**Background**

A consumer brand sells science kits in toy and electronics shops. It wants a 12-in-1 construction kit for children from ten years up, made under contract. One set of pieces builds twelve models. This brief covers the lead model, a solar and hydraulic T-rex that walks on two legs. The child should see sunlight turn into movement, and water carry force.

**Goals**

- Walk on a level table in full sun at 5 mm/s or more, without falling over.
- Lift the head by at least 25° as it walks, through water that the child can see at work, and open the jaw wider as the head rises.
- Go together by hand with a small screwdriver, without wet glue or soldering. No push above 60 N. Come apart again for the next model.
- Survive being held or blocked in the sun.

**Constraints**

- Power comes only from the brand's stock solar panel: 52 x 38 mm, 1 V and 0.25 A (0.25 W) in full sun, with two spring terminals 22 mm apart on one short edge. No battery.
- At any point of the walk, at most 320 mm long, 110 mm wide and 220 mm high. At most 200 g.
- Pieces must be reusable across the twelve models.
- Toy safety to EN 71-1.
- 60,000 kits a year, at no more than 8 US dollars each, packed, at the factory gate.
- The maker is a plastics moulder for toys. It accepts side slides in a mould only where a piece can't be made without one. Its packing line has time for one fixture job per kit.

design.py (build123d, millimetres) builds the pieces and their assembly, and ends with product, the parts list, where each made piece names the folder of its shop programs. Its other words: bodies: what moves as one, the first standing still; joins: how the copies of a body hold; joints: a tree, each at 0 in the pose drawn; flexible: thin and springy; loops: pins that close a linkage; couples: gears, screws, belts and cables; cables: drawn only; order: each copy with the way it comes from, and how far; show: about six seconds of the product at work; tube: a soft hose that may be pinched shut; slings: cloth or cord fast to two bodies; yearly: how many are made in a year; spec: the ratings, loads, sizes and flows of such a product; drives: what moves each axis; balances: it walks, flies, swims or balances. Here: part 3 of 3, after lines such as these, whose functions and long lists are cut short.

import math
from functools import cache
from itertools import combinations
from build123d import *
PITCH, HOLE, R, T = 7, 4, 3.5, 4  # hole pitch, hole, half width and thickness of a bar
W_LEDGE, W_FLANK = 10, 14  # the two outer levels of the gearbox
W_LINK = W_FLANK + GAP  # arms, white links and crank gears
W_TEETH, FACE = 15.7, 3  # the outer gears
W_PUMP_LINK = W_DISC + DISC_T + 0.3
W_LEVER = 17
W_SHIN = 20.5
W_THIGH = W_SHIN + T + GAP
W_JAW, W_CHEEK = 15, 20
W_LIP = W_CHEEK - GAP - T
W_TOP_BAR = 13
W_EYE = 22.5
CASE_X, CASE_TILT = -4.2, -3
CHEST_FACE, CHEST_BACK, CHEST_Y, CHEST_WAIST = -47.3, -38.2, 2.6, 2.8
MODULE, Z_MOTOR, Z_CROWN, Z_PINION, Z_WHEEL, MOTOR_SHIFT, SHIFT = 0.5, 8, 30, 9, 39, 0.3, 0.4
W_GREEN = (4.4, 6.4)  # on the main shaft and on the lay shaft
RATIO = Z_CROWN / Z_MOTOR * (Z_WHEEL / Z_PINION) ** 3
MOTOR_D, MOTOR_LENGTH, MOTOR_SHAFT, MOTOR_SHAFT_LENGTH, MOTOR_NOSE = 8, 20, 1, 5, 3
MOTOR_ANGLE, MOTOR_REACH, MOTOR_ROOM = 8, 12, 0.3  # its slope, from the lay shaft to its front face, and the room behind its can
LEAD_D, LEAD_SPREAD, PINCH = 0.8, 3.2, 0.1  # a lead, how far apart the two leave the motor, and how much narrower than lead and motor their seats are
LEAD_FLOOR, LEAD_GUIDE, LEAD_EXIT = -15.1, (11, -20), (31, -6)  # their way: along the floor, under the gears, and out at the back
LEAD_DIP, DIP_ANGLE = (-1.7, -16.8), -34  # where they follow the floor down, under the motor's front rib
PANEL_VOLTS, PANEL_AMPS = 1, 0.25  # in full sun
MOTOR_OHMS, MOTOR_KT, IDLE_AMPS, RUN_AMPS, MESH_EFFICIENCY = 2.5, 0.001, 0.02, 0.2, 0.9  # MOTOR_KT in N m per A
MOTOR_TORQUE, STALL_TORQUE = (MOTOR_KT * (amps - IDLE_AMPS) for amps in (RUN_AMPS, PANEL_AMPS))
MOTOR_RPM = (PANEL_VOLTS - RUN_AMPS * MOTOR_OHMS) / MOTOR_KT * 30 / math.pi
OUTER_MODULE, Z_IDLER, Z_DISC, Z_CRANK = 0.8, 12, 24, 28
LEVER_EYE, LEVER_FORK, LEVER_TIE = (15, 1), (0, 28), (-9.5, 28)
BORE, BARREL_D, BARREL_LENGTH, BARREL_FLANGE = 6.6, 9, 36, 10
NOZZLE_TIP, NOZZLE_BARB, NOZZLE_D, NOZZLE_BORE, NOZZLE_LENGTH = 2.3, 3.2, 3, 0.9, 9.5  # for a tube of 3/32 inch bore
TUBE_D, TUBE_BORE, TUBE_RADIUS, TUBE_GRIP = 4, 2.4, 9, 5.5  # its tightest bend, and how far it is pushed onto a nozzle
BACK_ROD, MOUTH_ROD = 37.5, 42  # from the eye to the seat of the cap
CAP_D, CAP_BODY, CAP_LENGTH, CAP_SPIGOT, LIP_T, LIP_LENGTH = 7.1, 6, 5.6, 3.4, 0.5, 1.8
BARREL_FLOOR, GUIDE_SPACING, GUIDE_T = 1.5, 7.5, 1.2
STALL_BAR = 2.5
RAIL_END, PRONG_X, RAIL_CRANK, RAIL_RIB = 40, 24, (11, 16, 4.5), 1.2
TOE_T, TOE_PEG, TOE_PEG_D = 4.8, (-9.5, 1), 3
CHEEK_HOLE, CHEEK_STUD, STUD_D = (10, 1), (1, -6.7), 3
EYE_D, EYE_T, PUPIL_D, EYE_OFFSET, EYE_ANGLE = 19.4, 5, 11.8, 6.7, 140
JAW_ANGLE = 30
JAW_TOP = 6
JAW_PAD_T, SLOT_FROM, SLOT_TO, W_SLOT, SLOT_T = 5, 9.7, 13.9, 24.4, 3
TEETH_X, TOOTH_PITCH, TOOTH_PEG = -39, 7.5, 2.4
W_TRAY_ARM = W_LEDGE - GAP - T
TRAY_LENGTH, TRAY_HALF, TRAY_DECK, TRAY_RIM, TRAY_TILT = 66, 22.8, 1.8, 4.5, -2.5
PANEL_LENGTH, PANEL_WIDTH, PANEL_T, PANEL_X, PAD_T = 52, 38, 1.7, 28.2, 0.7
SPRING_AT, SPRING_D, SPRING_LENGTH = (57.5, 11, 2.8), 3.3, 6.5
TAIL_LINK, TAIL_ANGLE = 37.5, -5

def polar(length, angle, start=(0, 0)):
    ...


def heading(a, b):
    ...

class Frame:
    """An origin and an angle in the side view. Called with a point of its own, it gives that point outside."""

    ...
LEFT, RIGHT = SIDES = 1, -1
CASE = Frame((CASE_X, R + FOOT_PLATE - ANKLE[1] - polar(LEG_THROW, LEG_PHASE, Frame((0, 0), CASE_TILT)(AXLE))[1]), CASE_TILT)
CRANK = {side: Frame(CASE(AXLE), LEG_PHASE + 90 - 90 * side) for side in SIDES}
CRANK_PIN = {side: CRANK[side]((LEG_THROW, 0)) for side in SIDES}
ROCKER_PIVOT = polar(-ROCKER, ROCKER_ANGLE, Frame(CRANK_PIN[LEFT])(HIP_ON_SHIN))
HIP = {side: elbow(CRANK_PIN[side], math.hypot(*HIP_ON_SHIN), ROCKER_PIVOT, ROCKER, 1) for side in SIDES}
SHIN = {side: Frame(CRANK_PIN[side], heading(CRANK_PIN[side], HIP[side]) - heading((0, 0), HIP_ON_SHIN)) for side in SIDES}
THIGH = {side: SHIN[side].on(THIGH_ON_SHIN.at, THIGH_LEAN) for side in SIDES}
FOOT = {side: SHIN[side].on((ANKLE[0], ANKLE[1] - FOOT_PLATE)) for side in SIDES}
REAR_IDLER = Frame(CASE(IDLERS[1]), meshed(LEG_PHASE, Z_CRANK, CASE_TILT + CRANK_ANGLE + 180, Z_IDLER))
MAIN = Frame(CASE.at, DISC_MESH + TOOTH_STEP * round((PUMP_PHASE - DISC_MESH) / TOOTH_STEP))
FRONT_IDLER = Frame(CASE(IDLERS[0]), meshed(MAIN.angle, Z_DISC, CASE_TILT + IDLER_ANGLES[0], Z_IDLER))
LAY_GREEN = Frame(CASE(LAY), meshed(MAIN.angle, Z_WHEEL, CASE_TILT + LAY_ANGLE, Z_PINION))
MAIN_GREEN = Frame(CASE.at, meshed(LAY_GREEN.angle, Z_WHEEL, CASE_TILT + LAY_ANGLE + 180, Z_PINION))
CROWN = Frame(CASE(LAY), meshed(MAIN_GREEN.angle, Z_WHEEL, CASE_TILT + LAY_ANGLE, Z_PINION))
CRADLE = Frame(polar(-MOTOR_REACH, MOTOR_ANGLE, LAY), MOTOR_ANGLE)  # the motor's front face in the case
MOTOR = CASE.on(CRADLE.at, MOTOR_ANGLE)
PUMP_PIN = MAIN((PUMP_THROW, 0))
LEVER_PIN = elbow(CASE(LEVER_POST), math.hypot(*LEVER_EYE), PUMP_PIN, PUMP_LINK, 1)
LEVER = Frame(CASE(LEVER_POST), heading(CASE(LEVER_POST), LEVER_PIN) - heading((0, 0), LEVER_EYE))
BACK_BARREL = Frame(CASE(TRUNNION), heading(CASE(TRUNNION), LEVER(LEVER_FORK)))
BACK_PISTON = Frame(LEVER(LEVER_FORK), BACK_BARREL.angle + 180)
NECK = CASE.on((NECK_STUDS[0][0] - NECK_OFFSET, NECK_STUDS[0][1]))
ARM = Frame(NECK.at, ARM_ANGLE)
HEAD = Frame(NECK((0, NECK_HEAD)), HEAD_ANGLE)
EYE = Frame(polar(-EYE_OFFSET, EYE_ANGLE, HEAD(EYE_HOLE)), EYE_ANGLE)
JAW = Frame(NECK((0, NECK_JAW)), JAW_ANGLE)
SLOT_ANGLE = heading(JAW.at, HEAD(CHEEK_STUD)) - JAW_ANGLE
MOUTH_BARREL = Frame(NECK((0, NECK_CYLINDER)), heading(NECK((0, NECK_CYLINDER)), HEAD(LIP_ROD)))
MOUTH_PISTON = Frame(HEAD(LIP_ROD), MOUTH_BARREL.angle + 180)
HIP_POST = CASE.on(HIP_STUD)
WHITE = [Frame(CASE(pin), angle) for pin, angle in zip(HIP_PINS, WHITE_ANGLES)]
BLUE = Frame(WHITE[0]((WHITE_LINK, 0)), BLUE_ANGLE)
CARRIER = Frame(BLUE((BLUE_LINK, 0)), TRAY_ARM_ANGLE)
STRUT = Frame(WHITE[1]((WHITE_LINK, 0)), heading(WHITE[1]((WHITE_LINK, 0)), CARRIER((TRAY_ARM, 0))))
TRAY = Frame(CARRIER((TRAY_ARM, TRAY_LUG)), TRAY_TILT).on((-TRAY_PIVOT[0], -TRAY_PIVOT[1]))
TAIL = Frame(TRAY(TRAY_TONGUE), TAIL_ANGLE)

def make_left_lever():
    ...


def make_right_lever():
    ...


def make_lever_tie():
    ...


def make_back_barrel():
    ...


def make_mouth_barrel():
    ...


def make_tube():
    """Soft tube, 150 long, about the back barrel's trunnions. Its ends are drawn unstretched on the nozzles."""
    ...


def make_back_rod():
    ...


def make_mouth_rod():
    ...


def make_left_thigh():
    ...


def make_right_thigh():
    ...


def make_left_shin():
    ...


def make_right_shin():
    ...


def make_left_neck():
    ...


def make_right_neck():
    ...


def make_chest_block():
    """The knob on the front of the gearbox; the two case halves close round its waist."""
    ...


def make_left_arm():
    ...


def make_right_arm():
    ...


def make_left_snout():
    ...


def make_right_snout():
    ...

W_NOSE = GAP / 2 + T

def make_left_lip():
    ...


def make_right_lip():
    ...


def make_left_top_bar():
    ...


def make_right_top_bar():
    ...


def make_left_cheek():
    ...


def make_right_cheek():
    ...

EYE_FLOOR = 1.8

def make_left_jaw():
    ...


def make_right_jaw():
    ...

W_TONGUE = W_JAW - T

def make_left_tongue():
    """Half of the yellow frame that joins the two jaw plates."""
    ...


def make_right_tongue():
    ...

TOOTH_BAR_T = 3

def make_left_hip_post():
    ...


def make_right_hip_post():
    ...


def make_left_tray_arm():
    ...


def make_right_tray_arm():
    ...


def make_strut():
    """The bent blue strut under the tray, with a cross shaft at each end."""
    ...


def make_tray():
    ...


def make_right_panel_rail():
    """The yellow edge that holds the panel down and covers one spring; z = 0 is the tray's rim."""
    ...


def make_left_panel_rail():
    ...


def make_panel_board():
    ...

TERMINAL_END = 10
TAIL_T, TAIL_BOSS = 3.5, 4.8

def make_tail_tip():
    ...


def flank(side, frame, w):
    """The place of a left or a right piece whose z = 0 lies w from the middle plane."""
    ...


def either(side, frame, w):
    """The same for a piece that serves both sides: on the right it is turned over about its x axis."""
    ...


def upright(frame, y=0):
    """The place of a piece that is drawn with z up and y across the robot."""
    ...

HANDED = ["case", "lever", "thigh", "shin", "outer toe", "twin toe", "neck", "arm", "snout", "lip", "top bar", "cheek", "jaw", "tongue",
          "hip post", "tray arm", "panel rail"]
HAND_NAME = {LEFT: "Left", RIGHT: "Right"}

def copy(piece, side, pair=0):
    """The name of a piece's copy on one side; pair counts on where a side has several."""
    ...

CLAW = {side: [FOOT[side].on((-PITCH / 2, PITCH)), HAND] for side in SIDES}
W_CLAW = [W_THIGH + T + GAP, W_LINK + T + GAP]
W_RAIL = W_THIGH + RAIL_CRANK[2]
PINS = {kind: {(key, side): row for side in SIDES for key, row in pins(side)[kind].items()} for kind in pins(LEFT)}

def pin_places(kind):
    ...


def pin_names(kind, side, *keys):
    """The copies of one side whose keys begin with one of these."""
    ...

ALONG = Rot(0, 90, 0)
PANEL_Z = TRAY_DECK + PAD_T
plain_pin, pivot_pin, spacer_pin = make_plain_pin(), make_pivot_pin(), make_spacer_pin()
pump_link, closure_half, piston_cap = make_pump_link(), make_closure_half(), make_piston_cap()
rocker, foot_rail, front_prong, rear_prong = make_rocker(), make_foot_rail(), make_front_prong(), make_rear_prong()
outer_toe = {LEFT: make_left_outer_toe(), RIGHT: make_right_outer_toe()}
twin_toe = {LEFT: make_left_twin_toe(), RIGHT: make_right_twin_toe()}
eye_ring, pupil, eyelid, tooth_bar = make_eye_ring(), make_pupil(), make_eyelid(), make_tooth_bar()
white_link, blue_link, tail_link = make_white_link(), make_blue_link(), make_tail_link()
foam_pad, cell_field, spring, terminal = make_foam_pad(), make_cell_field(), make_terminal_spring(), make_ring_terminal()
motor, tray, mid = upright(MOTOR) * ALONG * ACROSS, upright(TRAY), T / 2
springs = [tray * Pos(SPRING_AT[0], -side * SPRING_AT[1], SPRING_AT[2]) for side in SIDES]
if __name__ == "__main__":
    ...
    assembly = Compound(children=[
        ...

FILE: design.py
        *[either(side, Frame(PUMP_PIN, heading(PUMP_PIN, LEVER_PIN)), W_PUMP_LINK) * pump_link for side in SIDES],  # Pump link
        flank(LEFT, LEVER, W_LEVER + mid) * make_left_lever(),  # Left lever-1
        flank(RIGHT, LEVER, W_LEVER + mid) * make_right_lever(),  # Right lever-1
        upright(LEVER.on(LEVER_TIE)) * make_lever_tie(),  # Lever tie-1
        flank(LEFT, BACK_BARREL, 0) * make_back_barrel(),  # Back barrel-1
        upright(BACK_PISTON) * make_back_rod(),  # Back rod-1
        flank(LEFT, MOUTH_BARREL, 0) * make_mouth_barrel(),  # Mouth barrel-1
        flank(LEFT, MOUTH_PISTON, 0) * make_mouth_rod(),  # Mouth rod-1
        *[upright(frame) * Pos(length, 0, 0) * ALONG * piston_cap for frame, length in ((BACK_PISTON, BACK_ROD), (MOUTH_PISTON, MOUTH_ROD))],  # Piston cap
        *[upright(frame) * Rot(turn, 0, 0) * closure_half for frame in (BACK_BARREL, MOUTH_BARREL) for turn in (180, 0)],  # Closure half
        flank(LEFT, BACK_BARREL, 0) * make_tube(),  # Tube-1
        flank(LEFT, THIGH[LEFT], W_THIGH + mid) * make_left_thigh(),  # Left thigh-1
        flank(RIGHT, THIGH[RIGHT], W_THIGH + mid) * make_right_thigh(),  # Right thigh-1
        flank(LEFT, SHIN[LEFT], W_SHIN + mid) * make_left_shin(),  # Left shin-1
        flank(RIGHT, SHIN[RIGHT], W_SHIN + mid) * make_right_shin(),  # Right shin-1
        *[either(side, Frame(ROCKER_PIVOT, heading(ROCKER_PIVOT, HIP[side])), W_SHIN + mid) * rocker for side in SIDES],  # Rocker
        *[flank(side, FOOT[side], W_THIGH + mid) * Rot(0, 90 - 90 * side, 0) * foot_rail for side in SIDES],  # Foot rail
        *[upright(FOOT[side].on((-PRONG_X, 0)), -side * W_RAIL) * Rot(0, 0, 90 * side) * front_prong for side in SIDES],  # Front prong
        *[upright(FOOT[side].on((PRONG_X, 0)), -side * W_RAIL) * Rot(0, 0, 90 * side) * rear_prong for side in SIDES],  # Rear prong
        *[flank(LEFT, claw, w + TOE_T / 2) * outer_toe[LEFT] for claw, w in zip(CLAW[LEFT], W_CLAW)],  # Left outer toe
        *[flank(RIGHT, claw, w + TOE_T / 2) * outer_toe[RIGHT] for claw, w in zip(CLAW[RIGHT], W_CLAW)],  # Right outer toe
        *[flank(LEFT, claw, w - TOE_T) * twin_toe[LEFT] for claw, w in zip(CLAW[LEFT], W_CLAW)],  # Left twin toe
        *[flank(RIGHT, claw, w - TOE_T) * twin_toe[RIGHT] for claw, w in zip(CLAW[RIGHT], W_CLAW)],  # Right twin toe
        flank(LEFT, NECK, W_LEDGE + mid) * make_left_neck(),  # Left neck-1
        flank(RIGHT, NECK, W_LEDGE + mid) * make_right_neck(),  # Right neck-1
        flank(LEFT, CASE.on((0, CHEST_Y)), 0) * make_chest_block(),  # Chest block-1
        flank(LEFT, ARM, W_LINK + mid) * make_left_arm(),  # Left arm-1
        flank(RIGHT, ARM, W_LINK + mid) * make_right_arm(),  # Right arm-1
        flank(LEFT, HEAD, W_NOSE - mid) * make_left_snout(),  # Left snout-1
        flank(RIGHT, HEAD, W_NOSE - mid) * make_right_snout(),  # Right snout-1
        flank(LEFT, HEAD, W_LIP + mid) * make_left_lip(),  # Left lip-1
        flank(RIGHT, HEAD, W_LIP + mid) * make_right_lip(),  # Right lip-1
        flank(LEFT, HEAD, W_TOP_BAR + mid) * make_left_top_bar(),  # Left top bar-1
        flank(RIGHT, HEAD, W_TOP_BAR + mid) * make_right_top_bar(),  # Right top bar-1
        flank(LEFT, HEAD, W_CHEEK + mid) * make_left_cheek(),  # Left cheek-1
        flank(RIGHT, HEAD, W_CHEEK + mid) * make_right_cheek(),  # Right cheek-1
        *[either(side, EYE, W_EYE) * eye_ring for side in SIDES],  # Eye ring
        *[either(side, EYE, W_EYE + EYE_FLOOR) * pupil for side in SIDES],  # Pupil
        *[either(side, EYE, W_EYE + EYE_T) * eyelid for side in SIDES],  # Eyelid
        flank(LEFT, JAW, W_JAW + mid) * make_left_jaw(),  # Left jaw-1
        flank(RIGHT, JAW, W_JAW + mid) * make_right_jaw(),  # Right jaw-1
        flank(LEFT, JAW, W_TONGUE + mid) * make_left_tongue(),  # Left tongue-1
        flank(RIGHT, JAW, W_TONGUE + mid) * make_right_tongue(),  # Right tongue-1
        *[upright(JAW.on((TEETH_X, JAW_TOP + TOOTH_BAR_T / 2)), -side * (W_JAW + mid)) * tooth_bar for side in SIDES],  # Tooth bar
        flank(LEFT, HIP_POST, W_LEDGE + mid) * make_left_hip_post(),  # Left hip post-1
        flank(RIGHT, HIP_POST, W_LEDGE + mid) * make_right_hip_post(),  # Right hip post-1
        *[either(side, frame, W_LINK + mid) * white_link for frame in WHITE for side in SIDES],  # White link
        *[either(side, BLUE, W_LEDGE + mid) * blue_link for side in SIDES],  # Blue link
        flank(LEFT, CARRIER, W_TRAY_ARM + mid) * make_left_tray_arm(),  # Left tray arm-1
        flank(RIGHT, CARRIER, W_TRAY_ARM + mid) * make_right_tray_arm(),  # Right tray arm-1
        flank(LEFT, STRUT, 0) * make_strut(),  # Strut-1
        tray * make_tray(),  # Tray-1
        tray * Pos(0, 0, TRAY_RIM) * make_left_panel_rail(),  # Left panel rail-1
        tray * Pos(0, 0, TRAY_RIM) * make_right_panel_rail(),  # Right panel rail-1
        *[tray * Pos(22, -side * 10, TRAY_DECK) * foam_pad for side in SIDES],  # Foam pad
        tray * Pos(PANEL_X, 0, PANEL_Z) * make_panel_board(),  # Panel board-1
        *[tray * Pos(PANEL_X + way * (PANEL_LENGTH / 4 - 0.2), 0, PANEL_Z + PANEL_T) * cell_field for way in SIDES],  # Cell field
        *[place * spring for place in springs],  # Terminal spring
        *[place * terminal for place in springs],  # Ring terminal
        *[either(side, TAIL, (T + TAIL_T) / 2) * tail_link for side in SIDES],  # Tail link
        flank(LEFT, Frame(TAIL((TAIL_LINK, 0))), 0) * make_tail_tip(),  # Tail tip-1
        *[place * plain_pin for place in pin_places("Plain pin")],  # Plain pin
        *[place * pivot_pin for place in pin_places("Pivot pin")],  # Pivot pin
        *[place * spacer_pin for place in pin_places("Spacer pin")],  # Spacer pin
    ])


# ================================================================ the product
BLUE_PLASTIC, YELLOW_PLASTIC, WHITE_PLASTIC, GREY_PLASTIC = "#2456a8 plastic", "#f3d022 plastic", "#f0f0ee plastic", "#9b9da1 plastic"
MADE = {
    ("ABS", BLUE_PLASTIC): ["case", "shin", "outer toe", "twin toe", "neck", "snout", "top bar", "cheek", "pupil", "blue link", "strut", "tray"],
    ("ABS", YELLOW_PLASTIC): ["idler", "pump link", "lever", "lever tie", "back rod", "mouth rod", "thigh", "rocker", "front prong", "rear prong", "chest block",
                              "arm", "lip", "eye ring", "tongue", "tooth bar", "hip post", "tray arm", "panel rail", "tail link", "tail tip"],
    ("ABS", WHITE_PLASTIC): ["pump disc", "crank gear", "closure half", "foot rail", "eyelid", "jaw", "white link"],
    ("acetal (POM)", GREY_PLASTIC): ["plain pin", "pivot pin", "spacer pin"],
    ("acetal (POM)", YELLOW_PLASTIC): ["motor pinion"],
    ("acetal (POM)", "#c8281e plastic"): ["crown gear"],
    ("acetal (POM)", "#2f9e4f plastic"): ["green gear"],
    ("acetal (POM)", WHITE_PLASTIC): ["output gear"],
    ("PC", "#1fa9c9 clear plastic"): ["back barrel", "mouth barrel"],
    ("silicone", "#c8281e rubber"): ["piston cap"],
    ("stainless steel 303", "stainless steel"): ["main shaft", "lay shaft"],
}
MOTOR_NAME = "coreless motor 8 x 20, shaft 1, wound for solar cells (2.5 ohm, 1 mN m per A): 1 V 0.2 A, 4800 rpm, with two leads"
PANEL_NAME = "small solar panel 1 V 0.25 W, 52 x 38, two cells on a board"


def made_pieces():
    pieces = {}
    for (material, finish), kinds in MADE.items():
        for kind in kinds:
            for name in [f"{hand} {kind}" for hand in HAND_NAME.values()] if kind in HANDED else [kind.capitalize()]:
                pieces[name] = {"folder": name.lower().replace(" ", "_"), "material": material, "finish": finish}
    return pieces


def point(at, y=0):
    return [at[0], y, at[1]]


def way(angle):
    return point(polar(1, angle))


def both(*pieces):
    return [copy(piece, side) for piece in pieces for side in SIDES]


def hinge(name, on, moves, at, y=0, **more):
    return {"name": name, "type": "hinge", "on": on, "moves": moves, "at": point(at, y), "axis": [0, -1, 0], **more}


def slide(name, barrel, piston, rod, along):
    """A piston between its stops: the cap on the barrel's floor, and the rear guide flange on the closure."""
    seat_at = math.dist(barrel.at, piston.at) - rod
    room_in, room_out = seat_at - CAP_LENGTH - BARREL_FLOOR, BARREL_LENGTH - seat_at - GUIDE_SPACING - GUIDE_T
    return {"name": f"{name} piston", "type": "slide", "on": f"{name} barrel", "moves": f"{name} piston", "at": point(barrel((25, 0))), "axis": way(along.angle),
            "range": [-room_out, room_in] if along is piston else [-room_in, room_out]}


def loop(a, b, at, y=0, **more):
    return {"between": [a, b], "at": point(at, y), "axis": [0, -1, 0], **more}


def mesh(follows, drive, teeth, driver_teeth, gear, driver):
    return {"follows": follows, "drive": drive, "ratio": -driver_teeth / teeth, "between": [gear, driver]}


def side_bodies(side):
    hand = HAND_NAME[side].lower()
    return {
        f"{hand} front idler": [copy("idler", side)],
        f"{hand} rear idler": [copy("idler", side, 1)],
        f"{hand} crank": [copy("crank gear", side), *pin_names("Pivot", side, "crank")],
        f"{hand} leg": [*(copy(p, side) for p in ("thigh", "shin", "foot rail", "front prong", "rear prong", "outer toe", "twin toe")),
                        *pin_names("Plain", side, "knee", "ankle", "toe"), *pin_names("Spacer", side, "foot")],
        f"{hand} rocker": [copy("rocker", side), *pin_names("Pivot", side, "hip")],
        f"{hand} pump link": [copy("pump link", side)],
    }


def side_joints(side):
    hand = HAND_NAME[side].lower()
    return [
        hinge(f"{hand} front idler", "torso", f"{hand} front idler", FRONT_IDLER.at, -side * W_TEETH),
        hinge(f"{hand} rear idler", "torso", f"{hand} rear idler", REAR_IDLER.at, -side * W_TEETH),
        hinge(f"{hand} crank", "torso", f"{hand} crank", CRANK[side].at, -side * W_TEETH),
        hinge(f"{hand} leg", f"{hand} crank", f"{hand} leg", CRANK_PIN[side], -side * (W_SHIN + T / 2)),
        hinge(f"{hand} rocker", "torso", f"{hand} rocker", ROCKER_PIVOT, -side * (W_SHIN + T / 2), range=sorted((-36 * side, 2 * side))),
        hinge(f"{hand} pump link", "main shaft", f"{hand} pump link", PUMP_PIN, -side * (W_PUMP_LINK + T / 2)),
    ]


def side_couples(side):
    hand, disc, rear = HAND_NAME[side].lower(), copy("pump disc", side), copy("idler", side, 1)
    return [
        mesh(f"{hand} front idler", "main shaft", Z_IDLER, Z_DISC, copy("idler", side), disc),
        mesh(f"{hand} rear idler", "main shaft", Z_IDLER, Z_DISC, rear, disc),
        mesh(f"{hand} crank", f"{hand} rear idler", Z_CRANK, Z_IDLER, copy("crank gear", side), rear),
    ]

def side_joins(side):
    def on(piece, pair=0):
        return copy(piece, side, pair)

    pressed = [(on("pump disc"), "Main shaft-1"), (on("lever"), "Lever tie-1"), (on("neck"), on("case")),
               (on("front prong"), on("foot rail")), (on("rear prong"), on("foot rail")), *((on("twin toe", k), on("outer toe", k)) for k in (0, 1)),
               (on("eye ring"), on("top bar")), (on("pupil"), on("eye ring")), (on("eyelid"), on("eye ring")),
               (on("tongue"), on("jaw")), (on("tooth bar"), on("jaw")), (on("hip post"), on("case")), (on("white link", 1), "Strut-1"),
               (on("tray arm"), "Strut-1"), (on("tray arm"), "Tray-1"), (on("panel rail"), "Tray-1"), (on("tail link"), "Tray-1"), (on("tail link"), "Tail tip-1")]
    snapped = [(on("idler"), on("case")), (on("idler", 1), on("case")), (on("pump link"), on("pump disc")), (on("lever"), on("case")),
               (on("lever"), on("pump link")), ("Back barrel-1", on("case"))]
    return [*([*pair, "press"] for pair in pressed), *([*pair, "snap"] for pair in snapped),
            [on("foam pad"), "Tray-1", "glue"], [on("foam pad"), "Panel board-1", "glue"], [on("cell field"), "Panel board-1", "glue"],
            [on("terminal spring"), "Panel board-1", "solder"], [on("ring terminal"), on("terminal spring"), "clamp"]]


def pin_joins():
    """A hexagon end is pressed in; a split end snaps."""
    return [[f"{kind}-{k + 1}", piece, how] for kind, table in PINS.items() for k, row in enumerate(table.values())
            for piece, how in zip(row[3:], ("press", "press" if kind == "Plain pin" else "snap")) if piece]


def put(copies, start, travel=25):
    return {"put": [copies] if isinstance(copies, str) else copies, "from": start, "travel": travel}


def first(name):
    return {"put": [name]}


def outside(side):
    return [0, -side, 0]


def cylinder_steps(name, frame, k):
    barrel, rod, up = f"{name} barrel-1", f"{name} rod-1", way(frame.angle - 90)
    return [
        {"group": f"{name} piston", "steps": [first(rod), put(f"Piston cap-{k + 1}", way(frame.angle + 180), 8)]},
        {"group": f"{name} cylinder", "steps": [first(barrel), put(f"@{name} piston", way(frame.angle), 40),
                                                put(f"Closure half-{2 * k + 1}", up, 12), put(f"Closure half-{2 * k + 2}", [-v for v in up], 12)]},
    ]


def claw_steps(side, k):
    return {"group": f"{HAND_NAME[side]} claw {k + 1}", "steps": [first(copy("twin toe", side, k)), put(copy("outer toe", side, k), outside(side), 8)]}


def head_steps(side):
    hand, out, inward = HAND_NAME[side], outside(side), outside(-side)
    middle = [put(pin_names("Plain", side, "nose"), inward)] if side == LEFT else []
    return [
        {"group": f"{hand} eye", "steps": [first(copy("eye ring", side)), put(copy("pupil", side), out), put(copy("eyelid", side), out)]},
        {"group": f"{hand} head", "steps": [
            first(copy("snout", side)), *middle, put(pin_names("Plain", side, "snout") + pin_names("Spacer", side, "nose"), out),
            put([copy("top bar", side), copy("lip", side)], out), put(pin_names("Plain", side, "lip", "nape") + pin_names("Spacer", side, "brow"), out),
            put(copy("cheek", side), out), put(f"@{hand} eye", out)]},
        put(pin_names("Pivot", side, "head", "jaw") + pin_names("Spacer", side, "rod"), out),
        put(f"@{hand} head", out, 40),
    ]


def jaw_steps(side):
    hand, inward = HAND_NAME[side], outside(-side)
    middle = [put(pin_names("Plain", side, "chin"), inward)] if side == LEFT else []
    return [{"group": f"{hand} lower jaw", "steps": [first(copy("jaw", side)), put(copy("tongue", side), inward), *middle, put(copy("tooth bar", side), way(JAW_ANGLE + 90))]},
            put(f"@{hand} lower jaw", outside(side), 40)]


def limb_steps(side):
    hand, out, inward = HAND_NAME[side], outside(side), outside(-side)
    return [
        put(pin_names("Plain", side, "shoulder"), out), put(copy("arm", side), out), put(pin_names("Plain", side, "wrist"), out),
        claw_steps(side, 1), put(f"@{hand} claw 2", out),
        put(pin_names("Pivot", side, "rocker"), out), put(copy("rocker", side), out), put(pin_names("Pivot", side, "hip"), out),
        claw_steps(side, 0),
        {"group": f"{hand} leg", "steps": [
            first(copy("shin", side)), put(pin_names("Plain", side, "knee", "ankle"), out), put([copy("thigh", side), copy("foot rail", side)], out),
            put([copy("front prong", side), copy("rear prong", side)], inward), put(pin_names("Plain", side, "toe") + pin_names("Spacer", side, "foot"), out),
            put(f"@{hand} claw 1", out)]},
        put(f"@{hand} leg", out, 70),
    ]


def gear_steps(side):
    out = outside(side)
    return [put([copy("idler", side), copy("idler", side, 1), *pin_names("Pivot", side, "axle")], out), put([copy("pump disc", side), copy("crank gear", side)], out),
            put([copy("pump link", side), *pin_names("Pivot", side, "crank")], out)]


def hip_steps(side):
    out = outside(side)
    return [put(copy("hip post", side), out), put(pin_names("Plain", side, "hip"), out)]


def white_links(side):
    return [copy("white link", side, k) for k in (0, 1)]


FROM_LEFT, FROM_RIGHT, FROM_ABOVE = outside(LEFT), outside(RIGHT), way(TRAY_TILT + 90)
# Gears and caps are oiled as they go in. The output gear is pressed on its shaft at the factory, to a stop in a fixture.
# The hydraulics are filled aside, in a cup of water: the back cylinder (0.72 ml) is pumped until no air comes, takes the tube (0.63 ml),
# is pushed out through it nozzle up, and is drawn full again; the mouth cylinder is pumped likewise, pushed in, and joined under water.
ORDER = [
    {"group": "output shaft", "steps": [first("Main shaft-1"), put("Output gear-1", FROM_LEFT)]},
    {"group": "motor", "steps": [{"put": ["Motor-1", "Motor shaft-1"]}, put("Motor pinion-1", way(MOTOR.angle), 8)]},
    first("Left case-1"),
    *(put(name, FROM_RIGHT, 50) for name in ("Lay shaft-1", "@output shaft", "Green gear-2", "Green gear-1", "@motor", "Crown gear-1", "Chest block-1", "Right case-1")),
    put(["Screw-1", "Screw-2"], FROM_RIGHT),
    *gear_steps(LEFT), *gear_steps(RIGHT),
    *cylinder_steps("Back", BACK_BARREL, 0), *cylinder_steps("Mouth", MOUTH_BARREL, 1),
    {"group": "hydraulics", "steps": [first("@Back cylinder"), put("Tube-1", way(BACK_BARREL.angle + 180), 8), put("@Mouth cylinder", way(MOUTH_BARREL.angle), 12),
                                      *(put(pin_names("Pivot", side, "barrel"), outside(side)) for side in SIDES)]},
    put("@hydraulics", way(CASE_TILT + 90), 40),
    put("Left lever-1", FROM_LEFT), put("Lever tie-1", FROM_RIGHT, 40), put("Right lever-1", FROM_RIGHT),
    put("Left neck-1", FROM_LEFT), put("Right neck-1", FROM_RIGHT),
    *head_steps(LEFT), *head_steps(RIGHT), *jaw_steps(LEFT), *jaw_steps(RIGHT),
    {"group": "panel", "steps": [{"put": ["Panel board-1", *both("cell field")]}, put(both("terminal spring"), way(TRAY_TILT))]},
    {"group": "tail", "steps": [
        first("Tray-1"), put(both("foam pad"), FROM_ABOVE), put("@panel", FROM_ABOVE),
        put(both("panel rail"), FROM_ABOVE), put("Tail link-1", FROM_LEFT), put("Tail tip-1", FROM_RIGHT), put("Tail link-2", FROM_RIGHT),
        {"put": ["Left tray arm-1"], "path": [[0, -6, 0], [0, 0, -25]]}, {"put": ["Strut-1"], "path": [[0, 5, 0], [0, 0, -30]]},
        {"put": ["Right tray arm-1"], "path": [[0, 6, 0], [0, 0, -25]]},
        *(step for side in SIDES for step in (put(pin_names("Plain", side, "tray arm"), outside(side)), put(copy("blue link", side), outside(side)),
                                              put(pin_names("Plain", side, "blue link") + pin_names("Spacer", side, "guide"), outside(side)))),
        put(white_links(LEFT), FROM_LEFT)]},
    *hip_steps(LEFT), {"put": ["@tail"], "path": [[0, -5, 0], [70, 0, 0]]}, *hip_steps(RIGHT), put(white_links(RIGHT), FROM_RIGHT),
    *limb_steps(LEFT), *limb_steps(RIGHT),
    put(both("ring terminal"), way(TRAY_TILT), 15),
]


def lead(side, finish, between):
    """From the motor's back, along the floor of the case and through its slot, to one spring of the panel."""
    y, turn = -side * SPRING_AT[1], CRADLE((-MOTOR_LENGTH - 2, 0))
    inside = [(CRADLE((-MOTOR_LENGTH, 0)), LEAD_SPREAD, MOTOR_ANGLE + 180), (turn, LEAD_SPREAD, MOTOR_ANGLE + 180),
              ((turn[0] - 2.5, (turn[1] + LEAD_FLOOR) / 2), LEAD_SPREAD / 2, -90), ((turn[0], LEAD_FLOOR), LEAD_D, 0), ((-5, LEAD_FLOOR), LEAD_D, 0),
              (LEAD_DIP, LEAD_D, DIP_ANGLE), (LEAD_GUIDE, LEAD_D, 0), ((23, -13), LEAD_D, 55),
              *(((LEAD_EXIT[0] + x, LEAD_EXIT[1]), LEAD_D, 0) for x in (-1.5, 1.5))]
    return {"d": LEAD_D, "finish": finish, "through": [
        *(["torso", point(CASE(at), -side * apart / 2), way(CASE_TILT + angle)] for at, apart, angle in inside),
        *(["torso", at, along] for at, along in between),
        ["torso", [98, y * 1.35, 95.5], [1, 0, 0]], ["torso", [122.7, y * 1.1, 108], [0, 0, 1]],
        ["torso", point(TRAY((SPRING_AT[0] + TERMINAL_END, SPRING_AT[2])), y), way(TRAY_TILT + 180)]]}


product = {
    "name": "Solar and hydraulic walking T-rex",
    "yearly": 60000,
    "pieces": {
        **made_pieces(),
        "Screw": {"bought": "TAPPING 2.2x9.5"},
        "Motor": {"bought": MOTOR_NAME, "material": "steel", "finish": "nickel", "grams": 4.66},
        "Motor shaft": {"bought": MOTOR_NAME, "material": "steel", "finish": "steel", "grams": 0.18},
        "Tube": {"bought": "soft silicone tube 2.4 x 4, 150 long", "material": "silicone", "finish": "#5f9fc8 clear plastic", "tube": TUBE_D, "flexible": True},
        # The panel is sold as one unit, with its cells and both spring terminals on it; here these are listed apart
        "Panel board": {"bought": PANEL_NAME, "material": "fibreglass and epoxy", "finish": "white plastic", "grams": 5.5},
        "Cell field": {"bought": PANEL_NAME, "material": "silicon", "finish": "#6f76a3 plastic", "grams": 0.5},
        "Terminal spring": {"bought": "spring clip terminal, close-wound coil 3.3 x 6.5", "material": "spring steel", "finish": "nickel", "grams": 0.2},
        "Ring terminal": {"bought": "crimp ring terminal 0.2 mm2, on the motor's lead", "material": "brass", "finish": "tinned", "grams": 0.1},
        "Foam pad": {"bought": "double-sided adhesive foam pad 30 x 10 x 0.7", "material": "foam", "finish": "white foam", "grams": 0.05},
    },
    "bodies": {
        # The torso is listed as standing still; in use it rides on the foot that is down, and nods by up to 7 degrees
        "torso": both("case"),
        "rotor": ["Motor shaft-1", "Motor pinion-1"],
        "crown gear": ["Crown gear-1"],
        "first green gear": ["Green gear-1"],
        "second green gear": ["Green gear-2"],
        "main shaft": ["Main shaft-1", "Output gear-1", *both("pump disc")],
        **side_bodies(LEFT), **side_bodies(RIGHT),
        "pump lever": [*both("lever"), "Lever tie-1"],
        "back barrel": ["Back barrel-1", "Closure half-1", "Closure half-2", "Tube-1"],
        "back piston": ["Back rod-1", "Piston cap-1"],
        "mouth barrel": ["Mouth barrel-1", "Closure half-3", "Closure half-4", *(p for side in SIDES for p in pin_names("Pivot", side, "barrel"))],
        "mouth piston": ["Mouth rod-1", "Piston cap-2", *(p for side in SIDES for p in pin_names("Spacer", side, "rod"))],
        "head": [*both("snout", "lip", "top bar", "cheek", "eye ring", "pupil", "eyelid"),
                 *(p for side in SIDES for p in pin_names("Plain", side, "snout", "lip", "nape", "nose") + pin_names("Spacer", side, "nose", "brow"))],
        "jaw": [*both("jaw", "tongue", "tooth bar"), *pin_names("Plain", LEFT, "chin")],
    },
    # The motor has no join: the two case halves pinch it, and its leads, when the screws are tight.
    # The spacer pins on the feet could turn in their snaps, but nothing turns them, so they count to the legs
    "joins": [
        ["Motor pinion-1", "Motor shaft-1", "press"], ["Output gear-1", "Main shaft-1", "press"],
        ["Piston cap-1", "Back rod-1", "snap"], ["Piston cap-2", "Mouth rod-1", "snap"],
        ["Closure half-1", "Closure half-2", "snap"], ["Closure half-3", "Closure half-4", "snap"],
        ["Tube-1", "Back barrel-1", "press"], ["Tube-1", "Mouth barrel-1", "press"],
        *side_joins(LEFT), *side_joins(RIGHT), *pin_joins(),
    ],
    "joints": [
        hinge("main shaft", "torso", "main shaft", MAIN.at),
        hinge("second green gear", "torso", "second green gear", LAY_GREEN.at, -W_GREEN[1]),
        hinge("first green gear", "torso", "first green gear", MAIN_GREEN.at, -W_GREEN[0]),
        hinge("crown gear", "torso", "crown gear", CROWN.at),
        {"name": "rotor", "type": "hinge", "on": "torso", "moves": "rotor", "at": point(MOTOR.at), "axis": way(MOTOR.angle)},
        *side_joints(LEFT), *side_joints(RIGHT),
        # Levers, barrels, rockers, head and jaw have no stops: their ranges are the swings that the cranks give them, rounded outward.
        hinge("pump lever", "torso", "pump lever", LEVER.at, range=[-29, 4]),
        hinge("back barrel", "torso", "back barrel", BACK_BARREL.at, range=[-6, 1]),
        slide("back", BACK_BARREL, BACK_PISTON, BACK_ROD, BACK_PISTON),
        hinge("mouth barrel", "torso", "mouth barrel", MOUTH_BARREL.at, range=[-16, 2]),
        slide("mouth", MOUTH_BARREL, MOUTH_PISTON, MOUTH_ROD, MOUTH_BARREL),
        hinge("head", "torso", "head", HEAD.at, range=[-30, 3]),
        hinge("jaw", "torso", "jaw", JAW.at, range=[-2, 16]),
    ],
    "loops": [
        *(loop(f"{hand.lower()} leg", f"{hand.lower()} rocker", HIP[side], -side * (W_THIGH + T / 2)) for side, hand in HAND_NAME.items()),
        *(loop(f"{hand.lower()} pump link", "pump lever", LEVER_PIN, -side * (W_PUMP_LINK + T)) for side, hand in HAND_NAME.items()),
        loop("back piston", "pump lever", BACK_PISTON.at),
        loop("mouth piston", "head", MOUTH_PISTON.at),
        loop("jaw", "head", HEAD(CHEEK_STUD), -W_SLOT - SLOT_T / 2, type="slot", along=way(JAW_ANGLE + SLOT_ANGLE)),
    ],
    "couples": [
        mesh("second green gear", "main shaft", Z_PINION, Z_WHEEL, "Green gear-2", "Output gear-1"),
        mesh("first green gear", "second green gear", Z_PINION, Z_WHEEL, "Green gear-1", "Green gear-2"),
        mesh("crown gear", "first green gear", Z_PINION, Z_WHEEL, "Crown gear-1", "Green gear-1"),
        mesh("rotor", "crown gear", Z_MOTOR, Z_CROWN, "Motor pinion-1", "Crown gear-1"),
        *side_couples(LEFT), *side_couples(RIGHT),
        # Both barrels have one bore, so the water in the tube moves the mouth piston out as far as the back piston goes in.
        {"follows": "mouth piston", "drive": "back piston", "ratio": 1, "between": ["Piston cap-2", "Piston cap-1"]},
    ],
    "slings": [["Tube-1", "back barrel", "mouth barrel"]],
    "drives": [{"joint": "main shaft", "by": ["Motor-1", "Motor shaft-1"], "rated": MOTOR_TORQUE * RATIO * MESH_EFFICIENCY**4,
                "peak": STALL_TORQUE * RATIO * MESH_EFFICIENCY**4, "speed": 6 * MOTOR_RPM / RATIO}],
    "balances": True,
    # One supply rail: the panel, 1 V and 0.25 A in full sun. It feeds the motor directly, plus by the red lead and minus by the black one.
    # There is no driver, switch, sensor, fuse or stop button: shade stops the robot, and the panel can't give more than the leads bear.
    "cables": [
        lead(LEFT, "black plastic", [([46, -6, 66.5], [1, -0.5, 0.5]), ([54, -13, 81], [0.2, -0.3, 1]), ([59.7, -17, 93.2], [1, 0, 0.3]), ([74.5, -17, 96], [1, 0, 0])]),
        lead(RIGHT, "red plastic", [([44, 6, 70], [1, 0.3, 0.5]), ([60, 9, 85], [1, 0.1, 0.6])]),
    ],
    "order": ORDER,
    "show": [{"move": {"main shaft": 560}, "seconds": 6, "steady": True}],
    # The water works at about 0.15 bar, and reaches 2.5 bar when a blocked mouth stalls the motor near the end of the stroke.
    "spec": {"grams": 160, "volts": PANEL_VOLTS, "watts": PANEL_VOLTS * PANEL_AMPS, "loads": [{"in": f"{name} barrel-1", "bar": STALL_BAR} for name in ("Back", "Mouth")],
             "flows": [{"of": "water", "bar": STALL_BAR, "in": point(BACK_BARREL((2, 0))), "out": point(MOUTH_BARREL((2, 0))), "bore": NOZZLE_BORE}]},
}
